Subject: Desktop machine for placing surface-mount parts

We supply small electronics firms, university labs and repair shops. Their people still place surface-mount parts by hand, which is slow and spoils boards. We want a desktop pick-and-place machine to sell to them, about 300 a year. It should be a middle-priced product: far below a production-line machine, but no hobby kit.

It must hold at least 45 reels at once: 32 of 8 mm tape, eight of 12 mm and five of 16 mm, to EIA-481 on 178 mm reels. A few parts come loose. Boards measure up to 280 x 220 mm, are 1.6 mm thick and come ready pasted. They never lie quite true, so the machine must correct for that. Parts run from 1.6 x 0.8 mm chips to packages 18 mm square, 5 mm high and 8 g. We need them within 0.1 mm of their place, at 2,000 an hour. Customers buy their nozzles on the open market, and these must fit: shank 7 mm across and 7 mm long, ball groove 3.5 mm above the shoulder.

Everything, reels and hoses included, has to stand on a bench of 1,600 x 1,000 mm. Without reels it should weigh less than 85 kg. It runs from a 230 V socket, drawing no more than 500 W, in rooms of 10 to 35 °C. Most customers have no compressed air; those who have it want to use it.

After an emergency stop or a power cut, nothing may move until somebody starts the machine again. Empty tape must not pile up on the working surface. The electrics must be open to service without upsetting the machine's alignment.

We assemble in our own hall. Within reach we have the usual suppliers: foundries, moulders, sheet-metal and machining shops, extruders, spring makers, 3D printing, coaters and circuit board houses.

# The design

## What the numbers ask for

- **Pace.** 2,000 parts an hour with two nozzles is 3.6 s a pair. A round from the board to both banks, past a camera and back is about 1.2 m. At 800 mm/s that takes 1.5 s, which leaves 2.1 s for speeding up, feeding, picking and placing. In the model's work cycle the last three alone take 2.5 s.
- **Cover film.** EIA-481 allows a peel force of up to 1.3 N, so each lane must pull harder than that, yet never drag its tape along.
- **Feeding.** At least 45 tapes must advance by 4, 8 or 12 mm.

## Where the tapes lie and what pulls them

| Choice | Alternative | Why it loses |
|---|---|---|
| Lanes in two banks, left and right of the board | One row across the front | 32 x 15 + 8 x 20 + 5 x 25 = 765 mm of lanes needs a bridge of about 900 mm span instead of 608. It sags 3.2 times as much |
| A pin on the head drags the tape | A powered feeder in each lane | At least 45 motors with their leads, at a middle price |
| One Y motor with a cross shaft | A motor on each side | A second motor and driver, and a bridge that skews if one side loses steps |
| Flat deck plate on a sheet-metal tub | Cast bed | A pattern for 300 a year, and every seat still needs machining |

The lanes run along x, so the X axis itself does the feeding. A 1.4 mm pin enters a 1.5 mm sprocket hole and the head moves one pocket. The banks hold 38 lanes of 8 mm, nine of 12 and six of 16: 53 in all. Empty tape turns down through two deck slots into a chute that opens to the right.

The tightest place is on the right bank. A 12 mm pull starts with the head at x 241, and its buffer stands at 243.5.

## Peeling 48 films with two motors

Each bank has one driven shaft with a wheel groove under every film. A sprung finger presses a roller on it: 12.5 N x 22 / 22.7 = 12.1 N. The film should slip there at about 1.5 to 1.9 N, an estimate to be tested. The left bank's 27 films, all slipping, need 27 x 1.9 N x 15 mm = 0.77 N m, and the motor gives 2.8 N m through its 3:1 belt. A preset leaf on each tape cover brakes the tape, so that the taut film doesn't draw it on; that is to be tested too.

## The gantry

The Y motor works at half its 2 N m. An 18-tooth pulley moves the belt 54 mm a turn, so 1 N m / 8.6 mm gives about 115 N. With some 10 kg moving (estimate), that is 11.5 m/s² up to half speed.

The cross shaft is 8 mm thick and 665 mm long between pulleys. If the far belt carries half the force, the shaft's twist lets it lag by 0.09 mm while speeding up. A 6 mm shaft would lag by 0.29 mm. The lag fades as the bridge comes to rest.

The X beam is 40 x 12 mm. A 15 N head bends it by 15 x 608³ / (48 x 69,000 x 5,760) = 0.18 mm, without counting the rail's help. That is vertical, and the sprung nozzle tips give 4 mm.

## Two nozzles on one rocker

One motor tilts a rocker with 24 mm arms by 65°, which lowers either nozzle by 24 x sin 65° = 21.8 mm. Springs lift the nozzles again. This saves a motor on the head. The nozzles stand 27 mm apart, and so do two upward cameras, which see both parts at once. A third camera with a ring light takes large parts. A camera on the head finds the board's marks.

The large nozzle holds 8.0 mm² x 0.085 MPa = 0.68 N, against 0.08 N for an 8 g part.

## Holding the board

The board lies on ledges between a sprung jaw and a sliding bar that is locked by hand. Two springs of 5.5 N grip it with 11 N. Magnetic supports stand below. A second sliding bar behind takes another small board.

## Tub, deck, electrics and air

All axes stand on one 10 mm deck, screwed on as the lid of the tub. The electrics lie on a plate that slides out to the left behind a service panel, so the deck stays on. The tub's flange runs on over the service opening and holds two of the deck's ten screws there; held in the panel, they would come out with it. The panel has four screws of its own.

The reels stand in two loose racks, 27 on the left and 21 on the right. One reel for every lane would leave slots of only 13.5 and 17.5 mm for 8 and 12 mm tape, and the widest reels allowed measure 14.4 and 18.4. So five 8 mm lanes go without a reel: the ninth, 17th and 25th on the left and the front two on the right. That keeps every reel within 35 mm of its lane. The left rack also holds an air pump, a vacuum pump and a valve that lets in shop air instead.

## Pieces and how they are made

| Pieces | Material | Process and what it asks |
|---|---|---|
| Deck | 6061, 10 mm | Routed; all that locates the axes is cut from above in one holding |
| Beams, saddles, mounts, clamp bars, solid head pieces | 6061 | Milled; no tooling at 300 a year |
| Lane blocks, 12 | 6061 | Milled in two set-ups, anodised black |
| Base and racks | DC01, 1.5 mm; chute 1 mm | Laser cut, folded, welded, powder coated |
| Tape covers, 53 | 301 spring steel, 0.5 mm | Stamped: 15,900 a year |
| Fingers, finger blocks and guide rollers, 53 each; reel rollers, 96 | Acetal | Moulded with 0.6° draft; 15,900 to 28,800 a year, each in three widths |
| Film wheels, 6 | Acetal | Turned; four kinds share 1,800 a year |
| Shafts, pinch rollers | 303 | Turned; shafts ground |
| Electrics plate, X chain tray, valve shelf | 5052 | Laser cut; the tray folded |
| Rods, cheeks, combs | 304 | Sawn, or laser cut; cheeks folded |
| Head cover, two bridge covers | ABS | Moulded with 1° draft |
| Nozzle holders | Brass | Turned |
| Springs, 57 | Spring steel | Coiled |
| Controller board, two light boards | FR4 | Made and populated by a board house |
| Drag pin and its guide | O1 steel; phosphor bronze | Pin hardened and ground; guide milled, changed when worn |

We buy motors, guides, belts, pulleys, bearings, drag chains, cameras, nozzles, valves, pumps, drivers, the computer and the power supply.

## Order of assembly

1. Weld and coat the tub; slide in the electrics.
2. Screw the Y beams and camera plates to the deck from below; lay the deck on.
3. Fit lane blocks, covers and board clamp.
4. Fit Y rails, shafts, belts and motor, then the take-ups, built on the bench.
5. Set the bridge square; add X drive, head, chains and covers.
6. Centre the pin's guide, connect the racks, calibrate.

## Check against the brief

The model that follows still lacks the brakes, the film bins and the hood asked for below. All of them must be made, and the pace reached, before its release.

| Target | Verdict |
|---|---|
| 45 reels: 32, 8, 5 | Met: 33, 9, 6 |
| EIA-481 on 178 mm reels | Met for width: slots are 15.2, 19.4 and 23.1 mm clear; the widest reels allowed measure 14.4, 18.4 and 22.4. The tapes' slant to their lanes is to be checked |
| Loose parts | Met: 12 tray pockets |
| Board 280 x 220 | Met: clamp opens to 252; 334 between the banks |
| Correcting the board's position | To be tested |
| Part 5 mm high | Met: the pin's foot passes 1.4 mm above it |
| Parts 1.6 x 0.8 to 18 mm square; 8 g | A centred chip covers the small nozzle's 0.6 mm bore with 0.1 mm to spare a side; its play in the pocket, camera view, and grip at full acceleration, to be tested |
| 0.1 mm; 2,000 an hour | Accuracy to be tested. Pace missed as drawn: the model's cycle takes 6.0 s a pair, without its return to the start, against 3.6 s. Its moves, strokes and turns must be shortened or overlapped, and the motors checked for that |
| Nozzle shank | Met for the shank: socket 7.15 x 7.5 mm. Two sprung balls enter the groove; how firmly they hold is to be tested |
| Bench 1,600 x 1,000 | About 1,430 x 855 with hoses, and with the drag chain's bow at its foremost. Hood and film bins may add 170 mm to the width and 145 mm to the depth; to be checked |
| Under 85 kg | Estimated at 65 to 75 kg without hood and brakes; to be weighed with them |
| 230 V, 500 W | Estimated peak 340 W without the brakes; to be measured with them |
| 10 to 35 °C | To be tested |
| With or without shop air | Met: a shuttle valve passes on air from the 0.5 MPa pump or from the shop, and the regulator sets it to 0.4 MPa |
| No restart by itself | Met for restarting, the enclosed cooling fan apart: a self-holding contactor needs the start button. As the power goes, the gantry coasts, at worst into its buffers, and springs raise a lowered nozzle or pin. The coasting misses the brief: both gantry motors need brakes that grip when the power goes, and the stopping distance has to be worked out |
| Waste tape | Partly missed: the chute is level and is emptied by hand, and the peeled film has no bin. Each take-up needs a film bin above the incoming tapes, on which the film now drops; how it leaves the reels free to be lifted out has to be worked out |
| Service access | Met: the panel comes off and the electrics slide out while all ten screws of the deck stay tight |
| Middle price | Not costed; pieces, moulds and assembly have to be priced before release |

The gantry runs in the open, without hood or interlock, so the risk assessment must settle how people are kept clear. This can't stay so: a clear hood over its whole travel, with slits for the tapes, the stop button outside it and a switch that drops the contactor, must keep hands out, at some cost in price and weight.

Trade-offs I accept:
- The far ends of travel are limited by software and buffers only.
- A sliding bar cocks if pushed at one end.
- Cover moulds are dear for 300 sets a year.

One more point stays open: the 2 mm nozzle tubes bend to a radius of 15 to 17 mm, under ten diameters, and flex in every cycle. Their bows must be widened to 20 mm, unless the tube maker's limit and a life test allow less.

design.py (build123d, millimetres) builds the pieces and their assembly, and ends with product, the parts list, where each made piece names the folder of its shop programs. Its other words: bodies: what moves as one, the first standing still; joins: how the copies of a body hold; joints: a tree, each at 0 in the pose drawn; stops: copies that meet at the end of a range; loops: pins that close a linkage; couples: gears, screws, belts and cables; followers: pushed along until they touch; springs: their two ends; cables: drawn only; order: each copy with the way it comes from, and how far; show: about six seconds of the product at work; carries: the load of its use; yearly: how many are made in a year; spec: the ratings, loads, sizes and flows of such a product; drives: what moves each axis; tools: tool points with their payload. Part 1 of 8:

FILE: design.py
"""Desktop SMT pick-and-place machine: belt gantry, two nozzles, two drag-fed tape banks, two reel racks."""
import math
from collections import defaultdict, namedtuple
from contextlib import contextmanager
from functools import cache
from itertools import accumulate

from build123d import *


RIGHT, LEFT, BACK, FRONT, UP, DOWN = (1, 0, 0), (-1, 0, 0), (0, 1, 0), (0, -1, 0), (0, 0, 1), (0, 0, -1)
ORIGIN, CUT, SIDES = (0, 0, 0), Mode.SUBTRACT, (-1, 1)
SIDE_NAME = {-1: "left", 1: "right"}
QUARTERS = ((1, 0), (0, 1), (-1, 0), (0, -1))  # cosine and sine

# A row of like screws: the way their heads look, and the middle of each bearing face.
Row = namedtuple("Row", "kind d length way seats")
STANDARD = {"Cap": "ISO4762", "Button": "ISO7380", "Pan": "ISO7045", "Countersunk": "ISO10642", "Set": "ISO4026"}
PITCH = {2: 0.4, 2.5: 0.45, 3: 0.5, 4: 0.7, 5: 0.8, 6: 1}
CLEARANCE = {2: 2.4, 2.5: 2.9, 3: 3.4, 4: 4.5, 5: 5.5}
COUNTERBORE = {2: 4.3, 3: 6, 4: 8, 5: 10}
HEADS = {"Cap": {2: (3.8, 2), 3: (5.5, 3), 4: (7, 4), 5: (8.5, 5)}, "Pan": {3: (5.6, 2.4), 4: (8, 3.1)},
         "Button": {2.5: (4.7, 1.3), 3: (5.7, 1.65), 4: (7.6, 2.2), 5: (9.5, 2.75)}, "Countersunk": {3: (6.72, 1.86)}}
CLINCH = {3: (4.2, 6.3, 1.5), 4: (5.4, 7.9, 2)}  # hole, body, height
NUTS = {3: (5.5, 2.4), 4: (7, 3.2)}  # across flats, height
STANDOFF_H = 8
FLAT = 0.5  # depth of the flat on a shaft
SHAFT_D, SHAFT_THREAD, SHAFT_THREAD_L, PULLEY_FLAT_L, LEFT_FLAT_Z = 8, 5, 12, 8, 11
JOURNAL_D = SHAFT_D - 0.02  # f6, slid into the bearings and bonded: only their outer rings are pressed
DRAFT, COVER_DRAFT = 0.6, 1  # degrees, on moulded walls and on the deep ones of the covers
SLOPE, COVER_SLOPE = [math.tan(math.radians(angle)) for angle in (DRAFT, COVER_DRAFT)]
ROOT_CHAMFER = 0.3  # in the hidden inside corners of small mouldings
BEARING_SEAT, DOWEL_SEAT = 15.99, 2.98  # 16 M7 for F688 bearings; tight on 3 m6 pins
BEARING_W, BEARING_FLANGE_D, BEARING_FLANGE_T, INNER_RING_D = 5, 18, 1, 10.6
DOWEL_D, DOWEL_L, DOWEL_TIGHT = 4, 12, 3.98  # locating pins, 4 m6: tight in the deck, a push fit in what stands on it
DOWEL_SLOT_L, DOWEL_SLOT_DEPTH = 5.5, DOWEL_L / 2 + 1  # for the second pin of each pair
SENSOR_W, SENSOR_L, SENSOR_H, SENSOR_GAP = 8, 18, 7, 1  # each switch has a steel target that passes across its face
SENSOR_SCREW = Row("Button", 3, 12, UP, [(0, SENSOR_L - 4, SENSOR_H)])

# Base, from the floor under the middle of the deck's front edge
SHEET = 1.5
BASE_X, BASE_L, BASE_Z0, BASE_Z1, FLANGE = 340, 685, 22, 172, 20
WALL_X, FLOOR_Z = BASE_X - SHEET, BASE_Z0 + SHEET
NOSE_Y, NOSE_Z, NOSE_R, CHIN_Y, FLOOR_SEAM = -51, 114, 20, -9, 12
FASCIA = math.atan2(-NOSE_Y, BASE_Z1 - NOSE_Z)
FASCIA_OUT = (0, -math.cos(FASCIA), math.sin(FASCIA))
STOP_X, STOP_DOWN, STOP_HOLE, STOP_STROKE = 255, 33, 22.3, 4  # IEC 60947-5-1 hole of 22
STOP_AT = (STOP_X, -STOP_DOWN * math.sin(FASCIA), BASE_Z1 - STOP_DOWN * math.cos(FASCIA))
MOUTH_Y0, MOUTH_Y1, MOUTH_Z = 64, 585, 53
CHUTE_X, CHUTE_Y0, CHUTE_Y1, CHUTE_Z0, CHUTE_Z1 = -158, 72, 572, 68, 168
BEARER_X, CHUTE_T = 90, 1
VENT_Y, VENT_PITCH, VENTS, VENT_Z0, VENT_Z1, VENT_LEAN = 46, 25, 21, 69, 132, 44
START_AT, ROCKER_AT, SOCKET_AT = [(BASE_X, y, 118) for y in (-18, 16, 46)]
AIR_INLET_AT, SOCKET_BORE = (BASE_X, 624, 50), 12.6
USB_Y, USB_Z, USB_SCREW_GAP, USB_PORT_GAP = 29, (75, 55), 48, 17
USB_SCREWS = Row("Pan", 3, 6, RIGHT, [(BASE_X, USB_Y + s * USB_SCREW_GAP / 2, z) for z in USB_Z for s in SIDES])
FEET, FOOT_INSERTS, FOOT_INSERT_L = [(s * 250, y) for s in SIDES for y in (38, BASE_L - 38)], [(s * 30, 0) for s in SIDES], 10
FOOT_SCREWS = Row("Button", 4, 8, UP, [(x + across, y, FLOOR_Z) for x, y in FEET for across, _ in FOOT_INSERTS])
INLET_AT, EARTH_AT, FAN_AT = (-250, BASE_L, 105), (-200, BASE_L, 105), (-110, BASE_L - SHEET, 105)
INLET_SCREWS = Row("Pan", 3, 10, BACK, [(INLET_AT[0] + s * 18, BASE_L + 3, INLET_AT[2]) for s in SIDES])
FAN_SCREW_D, FAN_SCREW_L, FAN_HOLES = 4.8, 9.5, [(a * 25, b * 25) for a in SIDES for b in SIDES]
FAN_SEATS = [(FAN_AT[0] + x, BASE_L, FAN_AT[2] + z) for x, z in FAN_HOLES]
BASE_GLANDS = [(x, BASE_L, z) for x, z in ((-305, 135), (-305, 100), (305, 135), (265, 135), (305, 100), (-170, 60))]
SHOP_AIR_AT = (-60, BASE_L, 50)  # leads the inlet in the right wall on to the air box
MONITOR_AT, EAR_GAP = (0, BASE_L - SHEET, 105), 28
REAR_SCREWS = Row("Pan", 3, 6, BACK, [(MONITOR_AT[0] + s * EAR_GAP / 2, BASE_L, MONITOR_AT[2]) for s in SIDES])
DUCT_W, DUCT_H, DUCT_L, DUCT_SLOT_PITCH = 40, 25, 350, 25

# The vented left side is a service panel. Four screws free it: it is slid forward past the take-up motor and lifted away.
# The wall's top flange runs on over the opening, and holds the deck's screws
SERVICE_Y0, SERVICE_Y1, SERVICE_Y2, SERVICE_Z0, SERVICE_Z1, SERVICE_Z2 = 40, 560, 654, 35, 112, 152
PANEL_SCREWS = Row("Pan", 3, 6, LEFT, [(-BASE_X - SHEET, y, z) for y, z in ((25, 42), (670, 42), (60, 160), (520, 160))])

# Electrics, from the top of their plate. Fuses, plugs and terminals are reached through the open side; with its leads undone, the plate slides out on two runners
PLATE_X, PLATE_X0, PLATE_X1, PLATE_Y0, PLATE_Y1, PLATE_T = -241, -92, 80, 50, 644, 4
PLATE_TAB_Y, PLATE_TAB_W, PLATE_TAB_L, PLATE_TAB_PLAY = (105, 540), 20, 8, 0.4
RUNNER_Y, RUNNER_W, RUNNER_H = (185, 486), 10, 15
PLATE_SCREWS = Row("Button", 4, 10, UP, [(PLATE_X0 + 8, y, 0) for y in RUNNER_Y])
COMPUTER_AT, BOARD_Y, DRIVER_Y, SUPPLY_AT = (0, 106), 220, 342, (21, 532)
COMPUTER_SIZE, COMPUTER_PORT_X, COMPUTER_PORT_Y, SOCKET_DEPTH = (120, 100, 40), range(-45, 46, 18), 41, 8
SUPPLY_SIZE, SUPPLY_STRIP, SUPPLY_POLES = (115, 215, 30), (98.5, 18), ("plus", "spare plus", "minus", "spare minus", "earth", "neutral", "live")
BOARD_W, BOARD_L, BOARD_T, BOARD_Z = 140, 110, 1.6, STANDOFF_H - PLATE_T
BOARD_R, BOARD_HOLE_D, BOARD_HOLES = 2, 3.2, [(a * 65, b * 50) for a in (-1, 0, 1) for b in SIDES]
BOARD_SOCKETS = {"supply": (-60, 26), "stop": (60, 29), "head": (60, -14), "air box": (49, 46), "computer": (-18, -45), "socket": (16, -46), "ring light": (32, -46),
                 "twin light": (45, -46), "driver 1": (-45, 46), "driver 2": (-19, 46), "driver 3": (14, 46), "driver 4": (30, 46)}
BOARD_SCREWS = Row("Pan", 3, 6, UP, [(x, BOARD_Y + y, BOARD_Z + BOARD_T) for x, y in BOARD_HOLES])
COMPUTER_HOLES = [(a * 37.5, b * 37.5) for a in SIDES for b in SIDES]  # VESA 75
SUPPLY_HOLES = [(a * 25, b * 75) for a in SIDES for b in SIDES]
UNIT_SCREWS = Row("Button", 4, 8, DOWN, [(x0 + x, y0 + y, -PLATE_T) for (x0, y0), holes in ((COMPUTER_AT, COMPUTER_HOLES), (SUPPLY_AT, SUPPLY_HOLES)) for x, y in holes])
DRIVER_X, DRIVER_EAR, DRIVER_H, DRIVER_PLUG_X = (-57, -19, 19, 57), 56, 76, -8
DRIVER_PLUGS = {"signal": (-37, 6), "switch": (-16, 3), "encoder": (5, 6), "motor": (28, 4), "supply": (43, 2)}  # place, poles
FUSE_BLOCK_AT, FUSE_BLOCK_EAR, TERMINAL_PITCH, TERMINAL_ROW, TERMINAL_H = (-65, 560), 59, 9.5, 16, 14
FUSE_WAYS = {**{f"driver {k}": 5 for k in range(1, 5)}, "power stages": 5, "switched feed": None,
             "direct feed": None, "stop circuit": 1, "controller": 2, "computer": 2, "fan": 1}  # amperes; each way has a 0 V screw of its own
FUSE_BLOCK_SCREWS = Row("Pan", 3, 8, UP, [(s * FUSE_BLOCK_EAR, 0, 3) for s in SIDES])
CONTACTOR_AT, CONTACTOR_SIZE, CONTACTOR_PITCH, CONTACTOR_ROW, CONTACTOR_SHOULDER = (-65, 442), (45, 58, 57), 8.6, 22, 42
CONTACTOR_POLES = ("first", "second", "third", "holding", "coil")
CONTACTOR_SCREWS = Row("Pan", 3, 8, UP, [(s * 17.5, s * 33, 3) for s in SIDES])
LIMITER_D, LIMITER_T, LIMITER_LEAD, LIMITER_STAND, CLAMP_DEPTH = 22, 5, 1, 10, 6
DRIVER_SCREWS = Row("Pan", 3, 8, UP, [(x, DRIVER_Y + s * DRIVER_EAR, 3) for x in DRIVER_X for s in SIDES])

# Deck and what stands on it, from the middle of its top front edge
DECK_T = 10
DECK_Z = BASE_Z1 + DECK_T
EAR_X, EAR_Y = 415, 590
WORK_X = 4  # middle line of the tape banks and the board clamp
NOZZLE_X = 13.5  # of each nozzle from the middle of the head, and of each twin camera from the middle of its housing
SLOT_X0, SLOT_X1, SLOT_Y0, SLOT_Y1 = 130, 156, 74, 530  # past both ends of the tape banks
DECK_SCREWS = Row("Cap", 4, 10, UP, [(x, y, -4.5) for x, ys in ((-330, (10, 225, 442, 672)), (330, (10, 672)), (-111, (10, 675)), (111, (10, 675))) for y in ys])
LUG_T, LOCK_WASHER_T = 0.8, 0.5
DECK_EARTH_SCREW = Row("Button", 4, 6, DOWN, [(-225, 640, -DECK_T - LOCK_WASHER_T - LUG_T)])
STATION_H, STATION_Y0, STATION_Y1 = 20, 31, 76.5
RING_AT, RING_W, RING_L = (203, 44.5), 66, 64
RING_BORE, RING_SEAT_D, RING_SEAT_H, RING_MOUTH_D = 28, 44, 6, 60
RING_SCREWS = Row("Cap", 3, 25, UP, [(a * 28.5, b * 27.5, 17) for a in SIDES for b in SIDES])
TWIN_AT, TWIN_W, TWIN_SEAT_H, TWIN_LEAD_D = (-182, (STATION_Y0 + STATION_Y1) / 2), 94, 16, 5.5
TWIN_LIGHT_SIZE, TWIN_LIGHT_R, TWIN_WINDOW, TWIN_WINDOW_R = (57, 31), 2.5, 20, 3.5
TWIN_SCREWS = Row("Cap", 3, 25, UP, [(a * 42.5, b * 18, 17) for a in SIDES for b in SIDES])
CAMERA_PLATE_T, RING_LEAD_Y, TWIN_LEAD_Y = 5, 19, 12.5
LENS_THREAD, LENS_HOLE = (12, 0.5), 12.2  # S-mount, M12 x 0.5
CAMERA_HOLES, LENSES = [(s * 9.5, s * 6) for s in SIDES], {"Camera plate": [0], "Twin camera plate": [s * NOZZLE_X for s in SIDES]}
CAMERA_BODY_SCREWS = Row("Cap", 2, 6, UP, [(x, y, -DECK_T - 2.5) for x, y in CAMERA_HOLES])
CAMERA_SCREWS = Row("Cap", 3, 10, DOWN, [(s * 34, 0, -DECK_T - CAMERA_PLATE_T) for s in SIDES])
TRAY_X0, TRAY_X1, TRAY_SPLIT, TRAY_FLOOR = -134.5, 121, 57, 17
TRAY_REAR_RIBS, TRAY_FRONT_RIBS = [-133.5 + 24 * k for k in range(8)], (-133.5, -22, 7, 35, 72, 120)
TRAY_SCREWS = Row("Cap", 4, 16, DOWN, [(x, 54, -DECK_T) for x in (-100, 90)])
TARGET_AT, TARGET_D, TARGET_SEAT_H = (60, 66), 17, 19

# Tape banks, from the inner foot of a lane block; x runs outward. EIA-481 tapes.
BANK_X, BANK_Y, BANK_W, BANK_H, BANK_R = 167, 77, 66, 20, 3
TENON_X, TENON_W, TENON_H = 20, 10, 1.5  # lines the blocks up in a groove of the deck
GROOVE_DEPTH = TENON_H + 0.5
LANE_PITCH = {8: 15, 12: 20, 16: 25}
TRACK_PLAY, TRACK_DEPTH, COVER_T = 0.4, 1.2, 0.5
RELIEF_H, NOTCH_H, NOTCH_L = {8: 16, 12: 13, 16: 13}, {8: 10, 12: 5, 16: 5}, 11  # floors under the tape's pockets, and where the empty tape turns down
WINDOW_X, PICK_X, HUMP_X, HUMP_H = 14, 21, (31, 35, 46, 51), 2.5
TRACK_OFFSET, POCKET_OFFSET = 1.7, 1.25  # of a track from the middle of its lane; of pockets and cover film from the middle of their tape
FILM_OFFSET = TRACK_OFFSET + POCKET_OFFSET
SPROCKET_EDGE, PART_PITCH = 1.75, {8: 4, 12: 8, 16: 12}
COVER_SCREW_AT, COVER_END = (57, 2.8), 62
TONGUE_KNEE, TONGUE_ANGLE, TONGUE_L = 6.5, 40, 7
TONGUE_WAY = Vector(LEFT).rotate(Axis.Y, -TONGUE_ANGLE)
COVER_HOOK_W, COVER_HOOK_L, HOOK_HOLE_D, HOOK_HOLE_LEAD = 2, 3.5, 2.5, 2
HOOK_HOLE_L = HOOK_HOLE_LEAD + COVER_HOOK_L + 0.5
PEEL_PRESS, LEAF_PRESET = 0.3, 2  # the leaf is drawn so far into its track, and formed so many degrees further: 0.9 in all
BLOCKS = {-1: [(8, 5)] * 6, 1: [(8, 8)] + [(12, 3)] * 3 + [(16, 3)] * 2}  # tape width, lanes; front to back
LANES = {s: [tape for tape, count in BLOCKS[s] for _ in range(count)] for s in SIDES}
BANK_END = BANK_Y + sum(LANE_PITCH[tape] for tape in LANES[1])

# Board clamp, from the deck's front edge on the working middle line
BAR_H, LEDGE, ROD_H, ROD_BORE, ROD_FREE = 21, 2, 11, 6, 6.2
ROD_D = ROD_BORE - 0.05
ROD_X, ROD_Y0, ROD_Y1 = (-97, -47, 47, 97), 83, 618
FRONT_BAR_Y, FRONT_BAR_W, MID_BAR_Y, MID_BAR_W, MID_BAR_STEP = 79, 16, 370, 30, 20
BAR_FOOT_X, BAR_WING_X = 125, 163
JAW_W, JAW_STEP, JAW_GIVE, JAW_SPRING, JAW_POCKET = 19, 3, 2, (0.6, 8), (8.5, 10)  # wire and outside
JAW_Y = FRONT_BAR_Y + FRONT_BAR_W + JAW_GIVE
ROD_CLIP, ROD_GROOVE_W = (5, 11, 0.7), 0.8  # DIN 6799: groove, outside, thickness
BAR_SCREWS = [Row("Cap", 4, 20, UP, [(x, 10, 13) for x in places]) for places in ((-110, 0, 110), (-72, 72))]  # front bar, middle bar
BAR_DOWELS = [(s * 55, 10, 0) for s in SIDES]
SLIDER_Y, SLIDER_W, SLIDER_X, SLIDER_RECESS = (127, 522), 21, 132, 9
SLIDER_SCREWS = [Row("Cap", 5, 25, (s, 0, 0), [(s * (ROD_X[-1] + ROD_D / 2 + 25), SLIDER_W / 2, ROD_H)]) for s in SIDES]
ROD_POST_W, ROD_POST_X, ROD_POST_H, ROD_POST_R, ROD_POST_FOOT = 12, 7, 23, 1, 5
ROD_POST_DEPTH, ROD_FROM = 10, ROD_Y0 + 1  # the rods butt on the floors of the posts' holes
ROD_L, ROD_GROOVE_Z = ROD_Y1 - ROD_POST_W + ROD_POST_DEPTH - ROD_FROM, JAW_Y + JAW_W - ROD_FROM
ROD_POST_SCREWS = Row("Cap", 3, 12, UP, [(s * 12, ROD_POST_W / 2, ROD_POST_FOOT) for s in SIDES])
STRIP_X, STRIP_Y, STRIP_L, STRIP_T = 72, (190, 401), 120, 3
STRIP_SCREWS = Row("Countersunk", 3, 8, UP, [(0, y, STRIP_T) for y in (10, 82)])
SUPPORT_Y = (220, 301, 456, 508)
SUPPORT_H, SUPPORT_FOOT, SUPPORT_CAP, MAGNET_SEAT = BAR_H - LEDGE - STRIP_T, 5, 3, (8.1, 3)  # magnet seat

# Size 15 low profile guides; HTD 3M belts; NEMA motors
RAIL_W, RAIL_H, RAIL_PITCH, RAIL_SEAT, RAIL_HOLE_D = 15, 12.5, 60, 8, 3.5
BLOCK_W, BLOCK_L, BLOCK_H, WIPER_T, BLOCK_HOLES = 34, 57, 24, 4, [(a * 13, b * 13) for a in SIDES for b in SIDES]
WIPER_SCREWS = Row("Cap", 2, 6, BACK, [(s * 12, 0, 12) for s in SIDES])
END_CAP_T, NIPPLE_THREAD = 7, 3
NIPPLE_AT = (0.3 - BLOCK_W / 2, BLOCK_L / 2 - WIPER_T - END_CAP_T / 2, 17)
BELT_W, BELT_T, BELT_PITCH, BELT_SQUEEZE = 15, 1.2, 3, 0.2  # a clamp that is screwed home squeezes the belt's back so much
TOOTH_W, TOOTH_H = 2, 1.2  # groove for an HTD 3M tooth
PULLEYS = {18: (16.4, 21, 8, 20), 20: (18.3, 22, 8, 18), 60: (56.5, 60, 15, 28)}  # teeth: over teeth, flange, bore, hub
Y_TEETH, X_TEETH, TAKEUP_MOTOR_TEETH, TAKEUP_TEETH = 18, 20, 20, 60
PULLEY_HALF, HUB_L = 9.5, 6
HUB_SCREW_Z = PULLEY_HALF + HUB_L / 2
NEMA23_HOLES = [(a * 23.57, b * 23.57) for a in SIDES for b in SIDES]
NEMA17_HOLES = [(a * 15.5, b * 15.5) for a in SIDES for b in SIDES]
NEMA8_HOLES = [(a * 8, b * 8) for a in SIDES for b in SIDES]
NEMA23_W, NEMA23_PILOT, SMALL_SHAFT_D = 57, 38.1, 5
MOTOR_SCREWS = Row("Cap", 4, 10, DOWN, [(x, y, -5) for x, y in NEMA23_HOLES])
NEMA23_L, ENCODER_L = {"X motor": 64, "Y motor": 92, "Take-up motor": 76}, 18

# Drag chains, from a pin
CHAIN_W, CHAIN_H, CHAIN_PITCH, CHAIN_CHEEK, CHAIN_PIN_D, CHAIN_PLAY, CHAIN_BEND = 42, 17, 20, 4, 5, 0.1, (-1, 31)
CHAIN_PIN_H = CHAIN_H / 2 + CHAIN_PLAY
CHAIN_LIP = [(3, 7), (0.3, 7), (-2, 6.4), (-4.2, 5.3), (-3.7, 4.7), (0, 5.9)]  # slides under the next lid, and keeps the bow shut
CHAIN_FOOT, CHAIN_FOOT_T, CHAIN_SCREW_X = (13, 26), 2, 20
CHAIN_SCREWS = Row("Button", 3, 5, UP, [(CHAIN_SCREW_X, s * 10, CHAIN_FOOT_T - CHAIN_PIN_H) for s in SIDES])
GRIP_X, GRIP_SIZE, GRIP_RIB, REDUCER_L = 13, (6, 34.4, 13), 1.5, 12  # a soft insert in each end lug grips every line
LANES_IN_CHAIN = {"x": {"air": -11, "vacuum": -4, "head": (4, 11)}, "y": {"air": 12.5, "vacuum": 6, "head": (0.5, -4.5), "motor": -9.2, "switch": -13.5}}
STILL_LINKS, ROLLING_LINKS = {"x": 15, "y": 16}, {"x": 21, "y": 22}
MOVING_CABLE_D, CABLE_LAYER = 4, 2.1  # a tenth of the radius of the bows; the cables lie in two layers

# Y axis, right side, from the deck's front edge under the rail; x runs outward
Y_RAIL_X, Y_RAIL_Y, Y_RAIL_L = 304, 37, 600
Y_RAIL_HOLES = [27 + RAIL_PITCH * k for k in range(10)]
BEAM_X0, BEAM_X1, BEAM_Y0, BEAM_Y1, BEAM_H, ARCH_Y0, ARCH_Y1, ARCH_H, POST_H = -12, 18, 10, 680, 40, 56, 596, 30, 66
BEAM_SCREWS = Row("Cap", 5, 20, DOWN, [(-3, y, -4.5) for y in (30, 46, 610, 655)])
BEAM_DOWELS = [(8, y, 0) for y in (17, 672)]
Y_IDLER_Y, Y_SHAFT_Y, Y_SHAFT_H, Y_BELT_X = 26, 650, 35, 28.5
Y_SHAFT_END = Y_BELT_X + PULLEY_HALF + HUB_L
FRONT_POST_Y, IDLER_BOSS_Y, IDLER_BOSS_H = 27, 36, 47
# Noses of saddles and carriage reach past the guide blocks' wipers and meet the end buffers, of about 110 N/mm each. From full speed with the motor
# still pulling, the bridge squeezes its two by 5 and the head one by 4; there is room for 8 and 6
BUFFER_H, END_BUFFER = 59.5, (12, 12)  # across, high
STRIKER_ROOT, SADDLE_STRIKER_Y, SADDLE_STRIKER_X = BLOCK_L / 2 + 0.7, 34, (-10, 7)
REAR_BUFFER, REAR_BUFFER_AT = (24, 20), (641.5, 58.5)  # a sleeve on a pin in each beam's flank; the saddle's lug can squeeze it by 5
BUFFER_PIN_D, BUFFER_PIN_L, BUFFER_PIN_SEAT = 6, 32, 5.98
Y_MOTOR_X, Y_MOUNT_T = -383, 8
COUPLING_X, COUPLING_D, COUPLING_L, COUPLING_HUB = -349, 28, 25, 8
COUPLING_SCREWS = Row("Cap", 3, 12, RIGHT, [(4, 8, z) for z in (COUPLING_HUB / 2, COUPLING_L - COUPLING_HUB / 2)])
Y_MOUNT_SCREWS = Row("Cap", 4, 16, DOWN, [(Y_MOTOR_X + Y_MOUNT_T / 2, Y_SHAFT_Y + s * 12, -DECK_T) for s in SIDES])
Y_CHAIN_X, Y_CHAIN_TOP, Y_CHAIN_FIXED, Y_CHAIN_MOVING, Y_CHAIN_SAG = 316, 156, 586, -67, 1.4  # end pins, on the shelf and from the bridge; degrees
SHELF_X0, SHELF_X1, SHELF_Y0, SHELF_Y1, SHELF_POST_Y, SHELF_T = 290, 369, 422, 660, 614, 3
SHELF_KNEE, TIE_H, TIE_X, BUNDLE_T = (345, 134), 112, 342, 8
SHELF_SCREWS = Row("Button", 4, 10, UP, [(SHELF_X1 + 14, y, SHELF_T) for y in (SHELF_POST_Y + 9, SHELF_Y1 - 9)])

# Bridge, from the deck under the middle of the X rail
BRIDGE_Y = 602
SADDLE_H0 = BEAM_H + BLOCK_H
SADDLE_H1, X_BEAM_H0, X_BEAM_H1, X_BEAM_X, X_BEAM_W = 76, 72, 84, 341, 40
Y_BELT_H = Y_SHAFT_H + PULLEYS[Y_TEETH][0] / 2
LUG_X0, LUG_X1, LUG_Y, TONGUE_T = 20, 43, 26, 6
Y_CLAMP_L, Y_CLAMP_T, Y_CLAMP_TEETH, TENSION_TRAVEL = 22, 9, 8, 3
Y_CLAMP_H, Y_REBATE_H = Y_BELT_H - 0.05, Y_BELT_H + BELT_T - BELT_SQUEEZE - 0.05
Y_CLAMP_SCREWS = Row("Cap", 3, 16, DOWN, [(39.5, s * y, Y_CLAMP_H - Y_CLAMP_T) for s in SIDES for y in (9, 18)])
Y_TENSION_SCREW = Row("Cap", 3, 30, FRONT, [(Y_BELT_X, 10 - LUG_Y, Y_CLAMP_H - 5)])
HOME_PIN_AT, HOME_PIN_L, X_HOME = (-DOWEL_D / 2 - SENSOR_GAP, 22, POST_H + SENSOR_H / 2), 32, -241
X_RAIL_L = 566
X_RAIL_HOLES = [13 + RAIL_PITCH * k for k in range(10)]
X_STOP_X, X_STOP_T, X_STOP_Y, X_STOP_H, X_BUFFER_H = 289, 7, (-9, 3), 110, 103.5  # a lug on each end mount carries a buffer
CARRIAGE_STRIKER_X = {-1: 43.5, 1: 33.5}  # the left one is longer, as the drag pin is left of the head
END_FOOT_H, END_Y0, END_Y1, X_PULLEY_X, X_BELT_H = 90, 17, 25, 315, 123
SADDLE_SCREWS = Row("Cap", 4, 30, UP, [(s * Y_RAIL_X + x, y, END_FOOT_H) for s in SIDES for x, y in BLOCK_HOLES])
X_IDLER_SCREW = Row("Cap", 5, 45, FRONT, [(-X_PULLEY_X, -10, X_BELT_H)])
IDLER_SPACER, IDLER_WASHER = (20, 7, 5.3), (15, 2, 5.3)  # outside, thickness, bore: both bridge the slot
X_TENSION_SCREW = Row("Set", 3, 12, RIGHT, [(X_IDLER_SCREW.d / 2 + 12 - X_PULLEY_X, (END_Y0 + END_Y1) / 2, X_BELT_H)])
HOOD_X0, HOOD_X1, HOOD_Y0, HOOD_H, HOOD_R, HOOD_CHIN = 293.5, 343, -39, 148.5, 20, (10, 14)  # at the front; the covers widen toward their open backs
HOOD_Y1, HOOD_H0 = {-1: 34, 1: END_Y0 - 0.3}, SADDLE_H1 + 0.2
COVER_WALL, COVER_EDGE_R = 2, 3
IDLER_POST_X, END_X = -297, 341.6
HOOD_SCREW = Row("Button", 3, 6, RIGHT, [(END_X + COVER_WALL + 0.25, 6, 87)])
X_TRAY_X0, X_TRAY_X1, X_TRAY_Y = -348, 283, 86
X_TRAY_SCREWS = Row("Button", 3, 8, BACK, [(x, X_BEAM_W / 2 + SHEET, 76) for x in (-240, 0, 240)])
X_CHAIN_Y, X_CHAIN_TOP, X_CHAIN_FIXED, X_CHAIN_MOVING = 60, 168, 230, -54  # end pins, on the tray and from the head

# Head, from the deck under the middle of its plate's front face
HEAD_X, HEAD_RAIL_Y = 9, 31
HEAD_PLATE_X, HEAD_PLATE_T, HEAD_PLATE_H0, HEAD_PLATE_H1 = 34.5, 8, 63, 196
HEAD_PLATE_WAIST_H, HEAD_PLATE_TOP_X = 102, 32.5
CARRIAGE_H0 = X_BEAM_H1 + BLOCK_H
CARRIAGE_Y, CARRIAGE_WALL, CARRIAGE_FRONT_H, CARRIAGE_REAR_H = 60, 6, 130, 124
X_GROOVE_H, X_CLAMP_L, X_CLAMP_T, X_CLAMP_TEETH = X_BELT_H - PULLEYS[X_TEETH][0] / 2 - BELT_T, 16, 4, 5
CARRIAGE_H1 = X_GROOVE_H + BELT_T - BELT_SQUEEZE
CARRIAGE_SCREWS = Row("Cap", 4, 10, UP, [(x, HEAD_RAIL_Y + y, CARRIAGE_H1) for x, y in BLOCK_HOLES])
X_CLAMP_SCREWS = Row("Cap", 3, 8, UP, [(0, HEAD_RAIL_Y + s * 13, CARRIAGE_H1 + X_CLAMP_T) for s in SIDES])
HEAD_SCREWS = Row("Cap", 4, 10, FRONT, [(s * 29, 4.2, h) for s in SIDES for h in (117, 126)])
NOZZLE_Y, NOZZLE_TIP, NOZZLE_GIVE = -30, 38, 4
NOZZLES = {"Nozzle": (1.2, 0.6), "Large nozzle": (5, 3.2)}  # tip and bore: at -85 kPa one holds 0.024 N, for chips, and the other 0.68 N, for parts of 10 g
Z_MOTOR_H, ROCKER_ARM, ROCKER_Y, ROCKER_SWING, ROLLER_D, Z_STROKE = 165, 24, 8, 65, 10, 22
PICK_SWING, PLACE_SWING = 55, 46
Z_MOTOR_SCREWS = Row("Cap", 3, 8, FRONT, [(x, 3.5, Z_MOTOR_H + h) for x, h in NEMA17_HOLES])
Z_RAIL_H, Z_RAIL_L, Z_RAIL_HOLES, Z_BLOCK_H, Z_BLOCK_L, Z_GUIDE_T = 67, 70, (15, 35, 55), 120, 29, 10
Z_BLOCK_HOLES = [(a * 7.5, b * 5) for a in SIDES for b in SIDES]
Z_RAIL_SCREWS = Row("Cap", 3, 8, FRONT, [(s * NOZZLE_X, -3, Z_RAIL_H + h) for s in SIDES for h in Z_RAIL_HOLES])
Z_BUFFER = (7, 6)  # a sleeve on each upper stop pin, which its slide meets in every cycle
Z_STOPS = [(s * 22, h) for s in SIDES for h in (Z_BLOCK_H + (Z_BLOCK_L + Z_BUFFER[0]) / 2, Z_BLOCK_H - Z_BLOCK_L / 2 - Z_STROKE - 1.5)]
SLIDE_Y, SLIDE_H0, SLIDE_H1 = -15, 77, 81
SLIDE_SCREWS = Row("Cap", 3, 8, FRONT, [(x, SLIDE_Y, Z_BLOCK_H + h) for x, h in Z_BLOCK_HOLES])
TURN_MOTOR_SCREWS = Row("Cap", 2, 6, DOWN, [(x, NOZZLE_Y + y, SLIDE_H0) for x, y in NEMA8_HOLES])
ROLLER_SCREWS = Row("Button", 3, 10, FRONT, [(s * ROCKER_ARM, -Z_GUIDE_T - 4, 0) for s in SIDES])
ROCKER_SCREW = Row("Set", 3, 5, UP, [(0, -5, 7)])
SPRING_X, SPRING_Y, SPRING_H0, SPRING_H1 = 29, -22, 137, 191
ANCHOR_L, ANCHOR_NECK = {"Spring post": 30, "Spring peg": 14}, 3
HOLDER_H, HOLDER_L, HOLDER_D, HOLDER_AIRWAY, HOLDER_GRIP = 54, 18, 11, 2.5, 6
NOZZLE_SOCKET = (7.15, 7.5)  # for a nozzle with a 7 mm shank
NOZZLE_GROOVE_Z, NOZZLE_GROOVE_R, NOZZLE_GROOVE_FLAT = 3.5, 2.75, 0.45
DETENT_BALL, DETENT_HOLE, DETENT_LIP, DETENT_LIP_R = 2, 2.1, 1.8, 3.6  # each hole narrows at the socket, and keeps its ball when the nozzle is out
DETENT_RING, DETENT_ROOT, DETENT_GROOVE = (8, 1.5), 9.5, 1.8  # the O-ring is stretched by a fifth
DETENT_Z = NOZZLE_GROOVE_Z + 0.4  # the balls bear on the groove's upper flank, and draw the nozzle up to its shoulder
DETENT_R = NOZZLE_GROOVE_R + DETENT_Z - NOZZLE_GROOVE_Z - NOZZLE_GROOVE_FLAT + DETENT_BALL / math.sqrt(2)
SEAL_Z, SEAL_GROOVE_D, SEAL_GROOVE_W = 6, 8.6, 1.3  # squeezes a 7 x 1 O-ring 20% on the shank, above the balls' holes
HOLDER_SCREW = Row("Set", 3, 3, FRONT, [(0, -HOLDER_D / 2, 15)])
YOKE_H1, MARK_CAMERA_Y = 71, -50.5
YOKE_SCREWS = Row("Cap", 3, 12, BACK, [(s * 30.5, 4.5, 67) for s in SIDES])
PILLAR_L, PILLAR_FLATS, PILLAR_STUD, PILLAR_TAP = 12, 5, 6, 5.5
MARK_LIGHT_H, MARK_LIGHT_HOLE, MARK_LIGHT_LEAD = HEAD_PLATE_H0 - PILLAR_L, 15, (22, -7)
MARK_LIGHT_HALF = [(24, -43.5, 2), (31, -8, 2), (31, 9, 2)]
PILLAR_STUDS = Row("Pan", 3, PILLAR_STUD, DOWN, [(s * 24, HEAD_PLATE_T / 2, HEAD_PLATE_H0) for s in SIDES])
MARK_LIGHT_SCREWS = Row("Pan", 3, 6, DOWN, [(x, y, MARK_LIGHT_H - BOARD_T) for x, y, _ in PILLAR_STUDS.seats])
MANIFOLD_Y, MANIFOLD_H, PORT_H, VALVE_X, VALVE_SHELF_T = -35, 181, 191, (-22, 0, 22), 2
MANIFOLD_X, MANIFOLD_HALF, PORT_DEPTH, INLET_THREAD, OUTLET_THREAD, VALVE_PORT_D, VALVE_PORT_Y = 27, 9.5, 8, 5, 3, 1.5, 2.5
TUBE_HOLE, BARB_L, ELBOW_H, ELBOW_L = 7.5, 10, 3, 8
NOZZLE_TUBE_D, ELBOW_WAYS = 2, [tuple(Vector(DOWN).rotate(Axis.Y, angle)) for angle in (0, 60, 60)]
MANIFOLD_PLUG = Row("Set", 3, 3, RIGHT, [(MANIFOLD_X, MANIFOLD_Y + 3.5, PORT_H)])
HEAD_BRACKET_T, JUNCTION_H, JUNCTION_T, JUNCTION_Y = 3, 152, 14, 49  # its leads enter at this y
JUNCTION_SCREWS = Row("Button", 3, 8, BACK, [(s * 20, CARRIAGE_Y + HEAD_BRACKET_T, JUNCTION_H) for s in SIDES])
VALVE_SHELF_SCREWS = Row("Button", 3, 8, UP, [(s * 11, y, HEAD_PLATE_H1 + VALVE_SHELF_T) for s in SIDES for y in (HEAD_PLATE_T / 2, MANIFOLD_Y - 3)])
VALVE_SCREWS = Row("Cap", 2, 16, DOWN, [(x, MANIFOLD_Y + s * 7, MANIFOLD_H - 12) for x in VALVE_X for s in SIDES])
HEAD_BRACKET_SCREWS = Row("Button", 3, 8, BACK, [(s * 22, CARRIAGE_Y + HEAD_BRACKET_T, 119) for s in SIDES])
COVER_X, COVER_Y0, COVER_Y1, COVER_H0, COVER_H1, COVER_R, COVER_LEAN = 37.3, -63, CARRIAGE_Y - 1.5, 61, 202, 20, 2
COVER_PORT, COVER_PORT_D = (-COVER_X, -17, 128), 5
COVER_VENTS = [(x - 2, x + 2, 71, 98, 2) for x in (-12, 0, 12)]
TAIL_Y, TAIL_H0, TAIL_H1, NAPE_Y0, NAPE_Y1 = 118, 165, 185, 42, 59
COVER_SCREWS = [Row("Button", 3, 8, (s, 0, 0), [(s * (HEAD_PLATE_X + COVER_WALL + 0.2), HEAD_PLATE_T / 2, 98)]) for s in SIDES]
DRAG_X, DRAG_Y, DRAG_ARM_H, DRAG_ARM_T, DRAG_TIP, DRAG_STROKE = -43, -34, 64, 13, 27, 10  # foot and raised pin pass over parts 5.5 high on a 2 mm board
DRAG_FOOT_H, DRAG_TOE, DRAG_OUTER_X, DRAG_INNER_X, CYLINDER_THREAD, CYLINDER_NOSE = 36, 5, DRAG_X - 5.5, -COVER_X - 0.2, (6, 1), 10
PIN_GUIDE_T, PIN_GUIDE_L, PIN_GUIDE_D, PIN_GUIDE_SHIFT = 4, 26, 1.5, 0.5  # the guide is centred on the lowered needle, then screwed tight
PIN_GUIDE_SCREWS = Row("Cap", 2, 6, DOWN, [(DRAG_X, DRAG_Y + y, DRAG_TIP + 2.1) for y in (7.5, 13.5)])
PIN_GUIDE_HOLE, PIN_GUIDE_SINK = PIN_GUIDE_SCREWS.d + 2 * PIN_GUIDE_SHIFT, 5
PIN_D, PIN_L, PIN_HEAD_D, PIN_HEAD_L, PIN_THREAD, PIN_THREAD_L, ROD_OUT = 1.4, 23.5, 8, 7, 3, 5, 17  # the switch sees the head at 1; the rod passes at 3.5, out of its range
PIN_NEEDLE = [(0.4, 0), (PIN_D / 2, 0.8), (PIN_D / 2, PIN_L - PIN_HEAD_L - 0.3), (PIN_HEAD_D / 2, PIN_L - PIN_HEAD_L)]
DRAG_SCREWS = Row("Button", 3, 16, LEFT, [(DRAG_X - 1, HEAD_PLATE_T / 2, h) for h in (74, 86)])

# Film take-up, right side, from the wheel shaft's axis over the deck's front edge; x runs outward
TAKEUP_X, TAKEUP_H, TAKEUP_Y0, TAKEUP_Y1, CHEEK_T = 399, 84, 58, 601, 4
TAKEUP_SPAN = TAKEUP_Y1 - TAKEUP_Y0
CHEEK_ROOT = Y_RAIL_X + BEAM_X1 - TAKEUP_X
CHEEK_SCREWS = Row("Button", 5, 12, RIGHT, [(CHEEK_ROOT + CHEEK_T, y, -73.5) for y in (-32, -16)])
SQUARE_AT, SQUARE, SQUARE_R, FINGER_TILT = (37, 31), 12, 0.8, 18
LEAD_IN = 1  # finger blocks and film wheels are pushed on over the front ends
FILM_ROD_AT, TAPE_ROD_AT, ROLLER_ROD_AT, TIE_D, TIE_THREAD, TIE_THREAD_L = (22, -2), (-13, -65), (-42, -55), 6, 3, 10
HANGER_Y, HANGER_T = 541, 2
WHEEL_D, WHEEL_LAND_D, WHEEL_LAND, WHEEL_SHAFT_D, WHEEL_FLAT_L, FILM_T = 30, 33, 8, 15, 55, 0.05
WHEEL_SEAT_D, WHEEL_SHAFT_Y = 22, TAKEUP_Y0 - CHEEK_T - BEARING_FLANGE_T  # the shaft is thicker under the wheels, against the load of the nips
WHEEL_BORE, WHEEL_CHAMFER = WHEEL_SEAT_D - 0.1, 0.4  # shrunk on to bright bar
WHEELS = {"8 left": (8, 10), "8 right": (8, 8), "12": (12, 9), "16": (16, 6)}  # tape width, grooves
WHEEL_ROWS = {-1: ["8 left"] * 3, 1: ["8 right", "12", "16"]}  # front to back
PINCH_D, PINCH_HUB_D, PINCH_JOURNAL_D, PINCH_CHAMFER = 18, 8, 4, 0.6
FINGER_FRAME = Pos(SQUARE_AT[0], 0, SQUARE_AT[1]) * Rot(0, -FINGER_TILT, 0)
PINCH_AT = (FINGER_FRAME.inverse() * Pos(0, 0, (WHEEL_D + PINCH_D) / 2 + FILM_T)).position
PIVOT_AT, PIVOT_D, PIVOT_FREE, PIVOT_END = (-10, 0, 15.5), 3, 3.2, 3
CLIP_GROOVE_D, CLIP_T, CLIP_GROOVE_W = 2.3, 0.6, 0.65  # DIN 6799
FINGER_TOP, FINGER_TAIL, FINGER_WALL, FINGER_LIFT = 23, 48, 2, 10
FINGER_PROFILE = [(FINGER_TAIL, FINGER_TOP, 1), (-32, FINGER_TOP, 10), (-44, 8, 4), (-42.5, 0, 2), (-32, 0, 3), (-22, 11.5, 4), (-5, 11.5), (20, 18), (FINGER_TAIL, 19.5, 1)]
FINGER_BLOCK_X0, FINGER_BLOCK_X1, FINGER_BLOCK_Z0, FINGER_BLOCK_Z1 = -17, 20, -12.5, 9.5
FINGER_SPRING_X, FINGER_GAP = 12, 0.4
COMB_X, COMB_T, COMB_SPINE, COMB_TOOTH, COMB_PLAY = -10, 2, 5, 5, 0.1
COMB_Z = FINGER_BLOCK_Z0 - 0.3
FINGER_SPRING, RETURN_SPRING = (0.7, 8), (0.6, 6)  # wire, outside
ROLLER_ROD_D, GUIDE_D, GUIDE_FLANGE_D, GUIDE_HUB_D = 10, 13, 15, 12
GUIDE_BORE = ROLLER_ROD_D + 0.2
SPACER_D, COLLAR_D, COLLAR_W = 14, 16, 5  # spacers and set collars are equally wide
WHEEL_SEAT_Z = (BANK_Y - FILM_OFFSET - LEAD_IN - WHEEL_SHAFT_Y, BANK_END + FILM_OFFSET - WHEEL_SHAFT_Y)  # the left wheels are set 1 behind its front end, the right ones flush with its rear end
TAKEUP_BELT_Y, TAKEUP_MOTOR_AT, TAKEUP_MOUNT_T = 570, (-16, -129.6), 8  # centres for a 384-3M belt
TAKEUP_MOUNT_SCREWS = Row("Cap", 4, 12, UP, [(TAKEUP_MOTOR_AT[0] + s * 20, EAR_Y + TAKEUP_MOUNT_T / 2 + 0.5, -TAKEUP_H - 4.5) for s in SIDES])

# Reel racks, from the floor under the front inner corner; x runs outward
RACK_AT, RACK_L = {-1: (-535, 55), 1: (450, 115)}, {-1: 690, 1: 450}
RACK_Z0, RACK_FLOOR, RACK_INNER_Z, RACK_OUTER_Z, RACK_Z1 = 15, 28, 160, 132, 195
RACK_HEEL, RACK_NOSE, RACK_TOP, RACK_R = 203, (223, 103), (38, 163), 15
RACK_ARCH = [(40, RACK_Z0), (50, RACK_FLOOR), (157, RACK_FLOOR), (168, RACK_Z0)]
RACK_LIP_X = RACK_NOSE[0] - (RACK_NOSE[0] - RACK_TOP[1]) * (RACK_OUTER_Z - RACK_NOSE[1]) / (RACK_Z1 - RACK_NOSE[1])
RACK_SEAM = 104
BOX_Y = 467
BAY_L = {-1: BOX_Y - SHEET, 1: RACK_L[1] - 2 * SHEET}
REEL_PITCH = {8: 17.22, 12: 21.4, 16: 25.1}  # the widest reels of EIA-481 measure 14.4, 18.4 and 22.4
REELS = {-1: [8] * 27, 1: [8] * 6 + [12] * 9 + [16] * 6}  # tape widths, front to back; five 8 mm lanes go without a reel
REEL_SLOTS = {s: [REEL_PITCH[tape] for tape in REELS[s]] for s in SIDES}  # they fill a bay from wall to wall
SLOT_EDGES = {s: list(accumulate(REEL_SLOTS[s], initial=SHEET + (BAY_L[s] - sum(REEL_SLOTS[s])) / 2)) for s in SIDES}
DIVIDER_Y = {s: SLOT_EDGES[s][1:-1] for s in SIDES}
DIVIDER_D, DIVIDER_FROM, DIVIDER_TO, GRID_T = 2, (3, 147), (200, 125), 3
GRID_UNDER, GRID_OVER, REST_W, REST_H, REST_T = 5, 11, 14, 10, 5
GRID_SCREWS = {s: Row("Pan", 3, 5, LEFT, [(0, 16 + k * (BAY_L[s] - 30) / 4, DIVIDER_FROM[1] + 7) for k in range(5)]) for s in SIDES}
AXLE_X, AXLE_Z, AXLE_THREAD = (31, 164), 60, 4
REEL_ROLLER_D, REEL_DISC_W, REEL_HUB_D = 20, 7, 11
RACK_FOOT_X, RACK_STUD = (15, 181), (4, 6)
RACK_FOOT_STUDS = {s: Row("Set", *RACK_STUD, DOWN, [(x, y, RACK_Z0) for x in RACK_FOOT_X for y in (45, RACK_L[s] - 45)]) for s in SIDES}
HANDLE_X, HANDLE_Z, HANDLE_W, HANDLE_LUG_X, HANDLE_AXIS_Y = 101, 185, 76, 23, -3.5
HANDLE_TOP, HANDLE_DROP, HANDLE_T, BAIL_W = 4, 29, 6, 8.5
HOOK_OUT = 5
HOOK_SCREWS = Row("Pan", 3, 12, FRONT, [(7, -HOOK_OUT, z) for z in (30, 129)])
REGULATOR_AT, THROTTLE_AT, GAUGE_AT = (32, 640), (30, 588), (28, 500)
BOX_TOP = RACK_Z1 + SHEET
BOX_SLOTS, BOX_SLOT_PITCH, BOX_CORNER_R = 13, 15.5, 4
BOX_SCREWS = Row("Pan", 3, 6, LEFT, [(-SHEET, y, RACK_INNER_Z - 8) for y in (490, 666)])
BOX_PORTS, BOX_GLAND = [(0, 620, 110), (0, 645, 110), (0, 570, 45)], (0, 668, 80)  # air out, vacuum, shop air in
SHUTTLE_Y, SHUTTLE_Z, BOWL_H = 520, 100, 30

SHUTTLE_SCREWS = Row("Pan", 3, 6, LEFT, [(0, SHUTTLE_Y, SHUTTLE_Z + s * EAR_GAP / 2) for s in SIDES])
PUMPS, PUMP_PLUG = [(104, 530), (104, 620)], (67, 0, 44)
PUMP_PORT_H, PUMP_SOCKET = 86, (6, 12)  # push-in ports for 6 mm tube: bore, depth
VACUUM_SENSOR_AT, VACUUM_SENSOR_H, VACUUM_FILTER_AT, FILTER_H = (104, 575), 30, (104, 672), 62
PUMP_SCREWS = Row("Cap", 4, 8, UP, [(x - a * 30, y + a * stagger, RACK_FLOOR + SHEET + 3) for units, stagger in ((PUMPS, 28), ((VACUUM_SENSOR_AT, VACUUM_FILTER_AT), 0))
                                    for x, y in units for a in SIDES])


def outline(corners):
    """A face through corners (u, v) or (u, v, radius)."""
    runs = []
    for before, corner, after in zip(corners[-1:] + corners[:-1], corners, corners[1:] + corners[:1]):
        tip = Vector(*corner[:2])
        if len(corner) == 2:
            runs.append([tip])
            continue
        a, b = (Vector(*before[:2]) - tip).normalized(), (Vector(*after[:2]) - tip).normalized()
        half = math.acos(a.dot(b)) / 2
        leg, rise = corner[2] / math.tan(half), corner[2] / math.sin(half) - corner[2]
        runs.append([tip + a * leg, tip + (a + b).normalized() * rise, tip + b * leg])
    edges = []
    for run, following in zip(runs, runs[1:] + runs[:1]):
        if len(run) == 3:
            edges.append(Edge.make_three_point_arc(*run))
        if (following[0] - run[-1]).length > 1e-6:
            edges.append(Edge.make_line(run[-1], following[0]))
    return Face(Wire(edges))


def folded(path, t=SHEET):
    """The corners of a bent sheet that lies left of the path; a bend's inside radius is t unless its point gives one."""
    near, far = [], []
    ways = [(Vector(*b[:2]) - Vector(*a[:2])).normalized() for a, b in zip(path, path[1:])]
    for point, a, b in zip(path, ways[:1] + ways, ways + ways[-1:]):
        across = Vector(*point[:2]) + Vector(-a.Y - b.Y, a.X + b.X) * (t / (1 + a.dot(b)))
        turn, r = a.cross(b).Z, point[2] if len(point) == 3 else t
        radii = ((), ()) if abs(turn) < 1e-9 else ((r + t,), (r,)) if turn > 0 else ((r,), (r + t,))
        near.append((*point[:2], *radii[0]))
        far.append((across.X, across.Y, *radii[1]))
    return near + far[::-1]


def oblong(u0, u1, v0, v1, r):
    return [(u0, v0, r), (u1, v0, r), (u1, v1, r), (u0, v1, r)]


def hexagon(flats):
    return [(flats / math.sqrt(3) * math.cos(k * math.pi / 3), flats / math.sqrt(3) * math.sin(k * math.pi / 3)) for k in range(6)]


def prism(corners, axis, start, end, mode=Mode.ADD):
    """Sketches the corners across an axis, as (y, z), (x, z) or (x, y), and extrudes them along it."""
    start, end = sorted((start, end))
    plane = {"x": Plane.YZ.offset(start), "y": Plane.XZ.offset(-end), "z": Plane.XY.offset(start)}[axis]
    with BuildSketch(plane) as section:
        add(outline(corners))
    extrude(section.sketch, amount=end - start, dir=plane.z_dir, mode=mode)


def drafted(x0, x1, y0, y1, z0, z1, r=0, mode=Mode.ADD):
    """A pad that narrows upward with a mould's draft; its upright edges are rounded, and those of its top bevelled."""
    with BuildPart(mode=Mode.PRIVATE) as body:
        pad(x0, x1, y0, y1, z0, z1)
        draft(body.faces() - body.faces().filter_by(Axis.Z), Plane.XY.offset(z0), DRAFT)
        if r:
            fillet(body.edges().group_by(Axis.Z)[1], r)
            chamfer(body.edges().group_by(Axis.Z)[-1], 0.6 * r)
    add(body.part, mode=mode)


def turned(corners, mode=Mode.ADD):
    """Revolves the corners (radius, z) about z."""
    with BuildSketch(Plane.XZ) as section:
        add(outline(corners))
    revolve(section.sketch, Axis.Z, mode=mode)


def ring(inside, outside, z0, z1, mode=Mode.ADD):
    turned([(inside / 2, z0), (outside / 2, z0), (outside / 2, z1), (inside / 2, z1)], mode)


def pad(x0, x1, y0, y1, z0, z1, mode=Mode.ADD):
    with Locations(((x0 + x1) / 2, (y0 + y1) / 2, (z0 + z1) / 2)):
        Box(abs(x1 - x0), abs(y1 - y0), abs(z1 - z0), mode=mode)


def at(point, z_way=UP, x_way=None):
    return Plane(origin=point, x_dir=x_way, z_dir=z_way).location


def boss(d, points, way, length, mode=Mode.ADD):
    with Locations(*[at(point, way) for point in points]):
        Cylinder(d / 2, length, align=(Align.CENTER, Align.CENTER, Align.MIN), mode=mode)


def drill(d, points, way, depth):
    boss(d, points, way, depth, CUT)


def clear(row, sunk=False, d=None):
    """Clearance holes for a row of screws, counterbored if sunk."""
    drill(d or CLEARANCE[row.d], row.seats, -Vector(row.way), row.length)
    if sunk:
        drill(COUNTERBORE[row.d], row.seats, row.way, 16)


def tap(row, through=0):
    """Tapped holes for a row of screws: blind, or so much longer that they run right through."""
    drill(row.d, row.seats, -Vector(row.way), row.length + 3 * PITCH[row.d] + through)


def dowel_seats(first, second):
    """A hole for the first pin, and for the second a slot in line with both, which takes up the error of their distance."""
    drill(DOWEL_D, [first], UP, DOWEL_L / 2 + 2)
    with BuildSketch(Plane(origin=second, x_dir=Vector(second) - Vector(first), z_dir=UP)) as slot:
        SlotOverall(DOWEL_SLOT_L, DOWEL_D)
    extrude(slot.sketch, amount=DOWEL_SLOT_DEPTH, mode=CUT)


def clinch_holes(row):
    clear(row, d=CLINCH[row.d][0])


def moved(row, place):
    way = (place * Pos(row.way)).position - place.position
    return row._replace(way=tuple(way), seats=[tuple((place * Pos(seat)).position) for seat in row.seats])


def repeated(row, places):
    return row._replace(seats=[seat for place in places for seat in moved(row, place).seats])


def handed(row, side):
    return row._replace(way=(side * row.way[0], *row.way[1:]), seats=[(side * x, y, z) for x, y, z in row.seats])


def hand(side):
    """Makes the left piece of the right one."""
    if side < 0:
        mirror(about=Plane.YZ, mode=Mode.REPLACE)


def rail_screws(holes):
    return Row("Cap", 3, 16, UP, [(0, y, RAIL_SEAT) for y in holes])


def chain_screws(lug):
    return moved(CHAIN_SCREWS, lug)


def track_y(tape, lane):
    """The middle of a lane's tape track in its block."""
    return (lane + 0.5) * LANE_PITCH[tape] + TRACK_OFFSET


def block_screws(tape, count):
    return Row("Cap", 3, 12, UP, [(40, track_y(tape, lane), 6) for lane in (0, count - 1)])


def cover_screws(tape, count):
    return Row("Button", 2.5, 6, UP, [(COVER_SCREW_AT[0], COVER_SCREW_AT[1] + lane * LANE_PITCH[tape], BANK_H + COVER_T) for lane in range(count)])


def hook_holes(tape, count):
    """Where the slanted holes start, above a lane block, under whose roofs the covers' hooks bear."""
    drop = math.sqrt(HOOK_HOLE_D ** 2 - COVER_HOOK_W ** 2) / 2 - COVER_T - 0.05
    start = Vector(TONGUE_KNEE, COVER_SCREW_AT[1], BANK_H) + TONGUE_WAY.cross(Vector(BACK)) * drop - TONGUE_WAY * HOOK_HOLE_LEAD
    return [tuple(start + (0, lane * LANE_PITCH[tape], 0)) for lane in range(count)]


# Where the modules stand
ABOUT = {-1: Rot(0, 0, 180), 1: Rot(0, 0, 0)}
DECK, ELECTRICS = Pos(0, 0, DECK_Z), Pos(PLATE_X, 0, FLOOR_Z + RUNNER_H + PLATE_T)
COMPUTER, SUPPLY = [ELECTRICS * Pos(place) for place in (COMPUTER_AT, SUPPLY_AT)]
FUSE_BLOCK, CONTACTOR = Pos(FUSE_BLOCK_AT) * Rot(0, 0, 90), Pos(CONTACTOR_AT)  # on the electrics plate
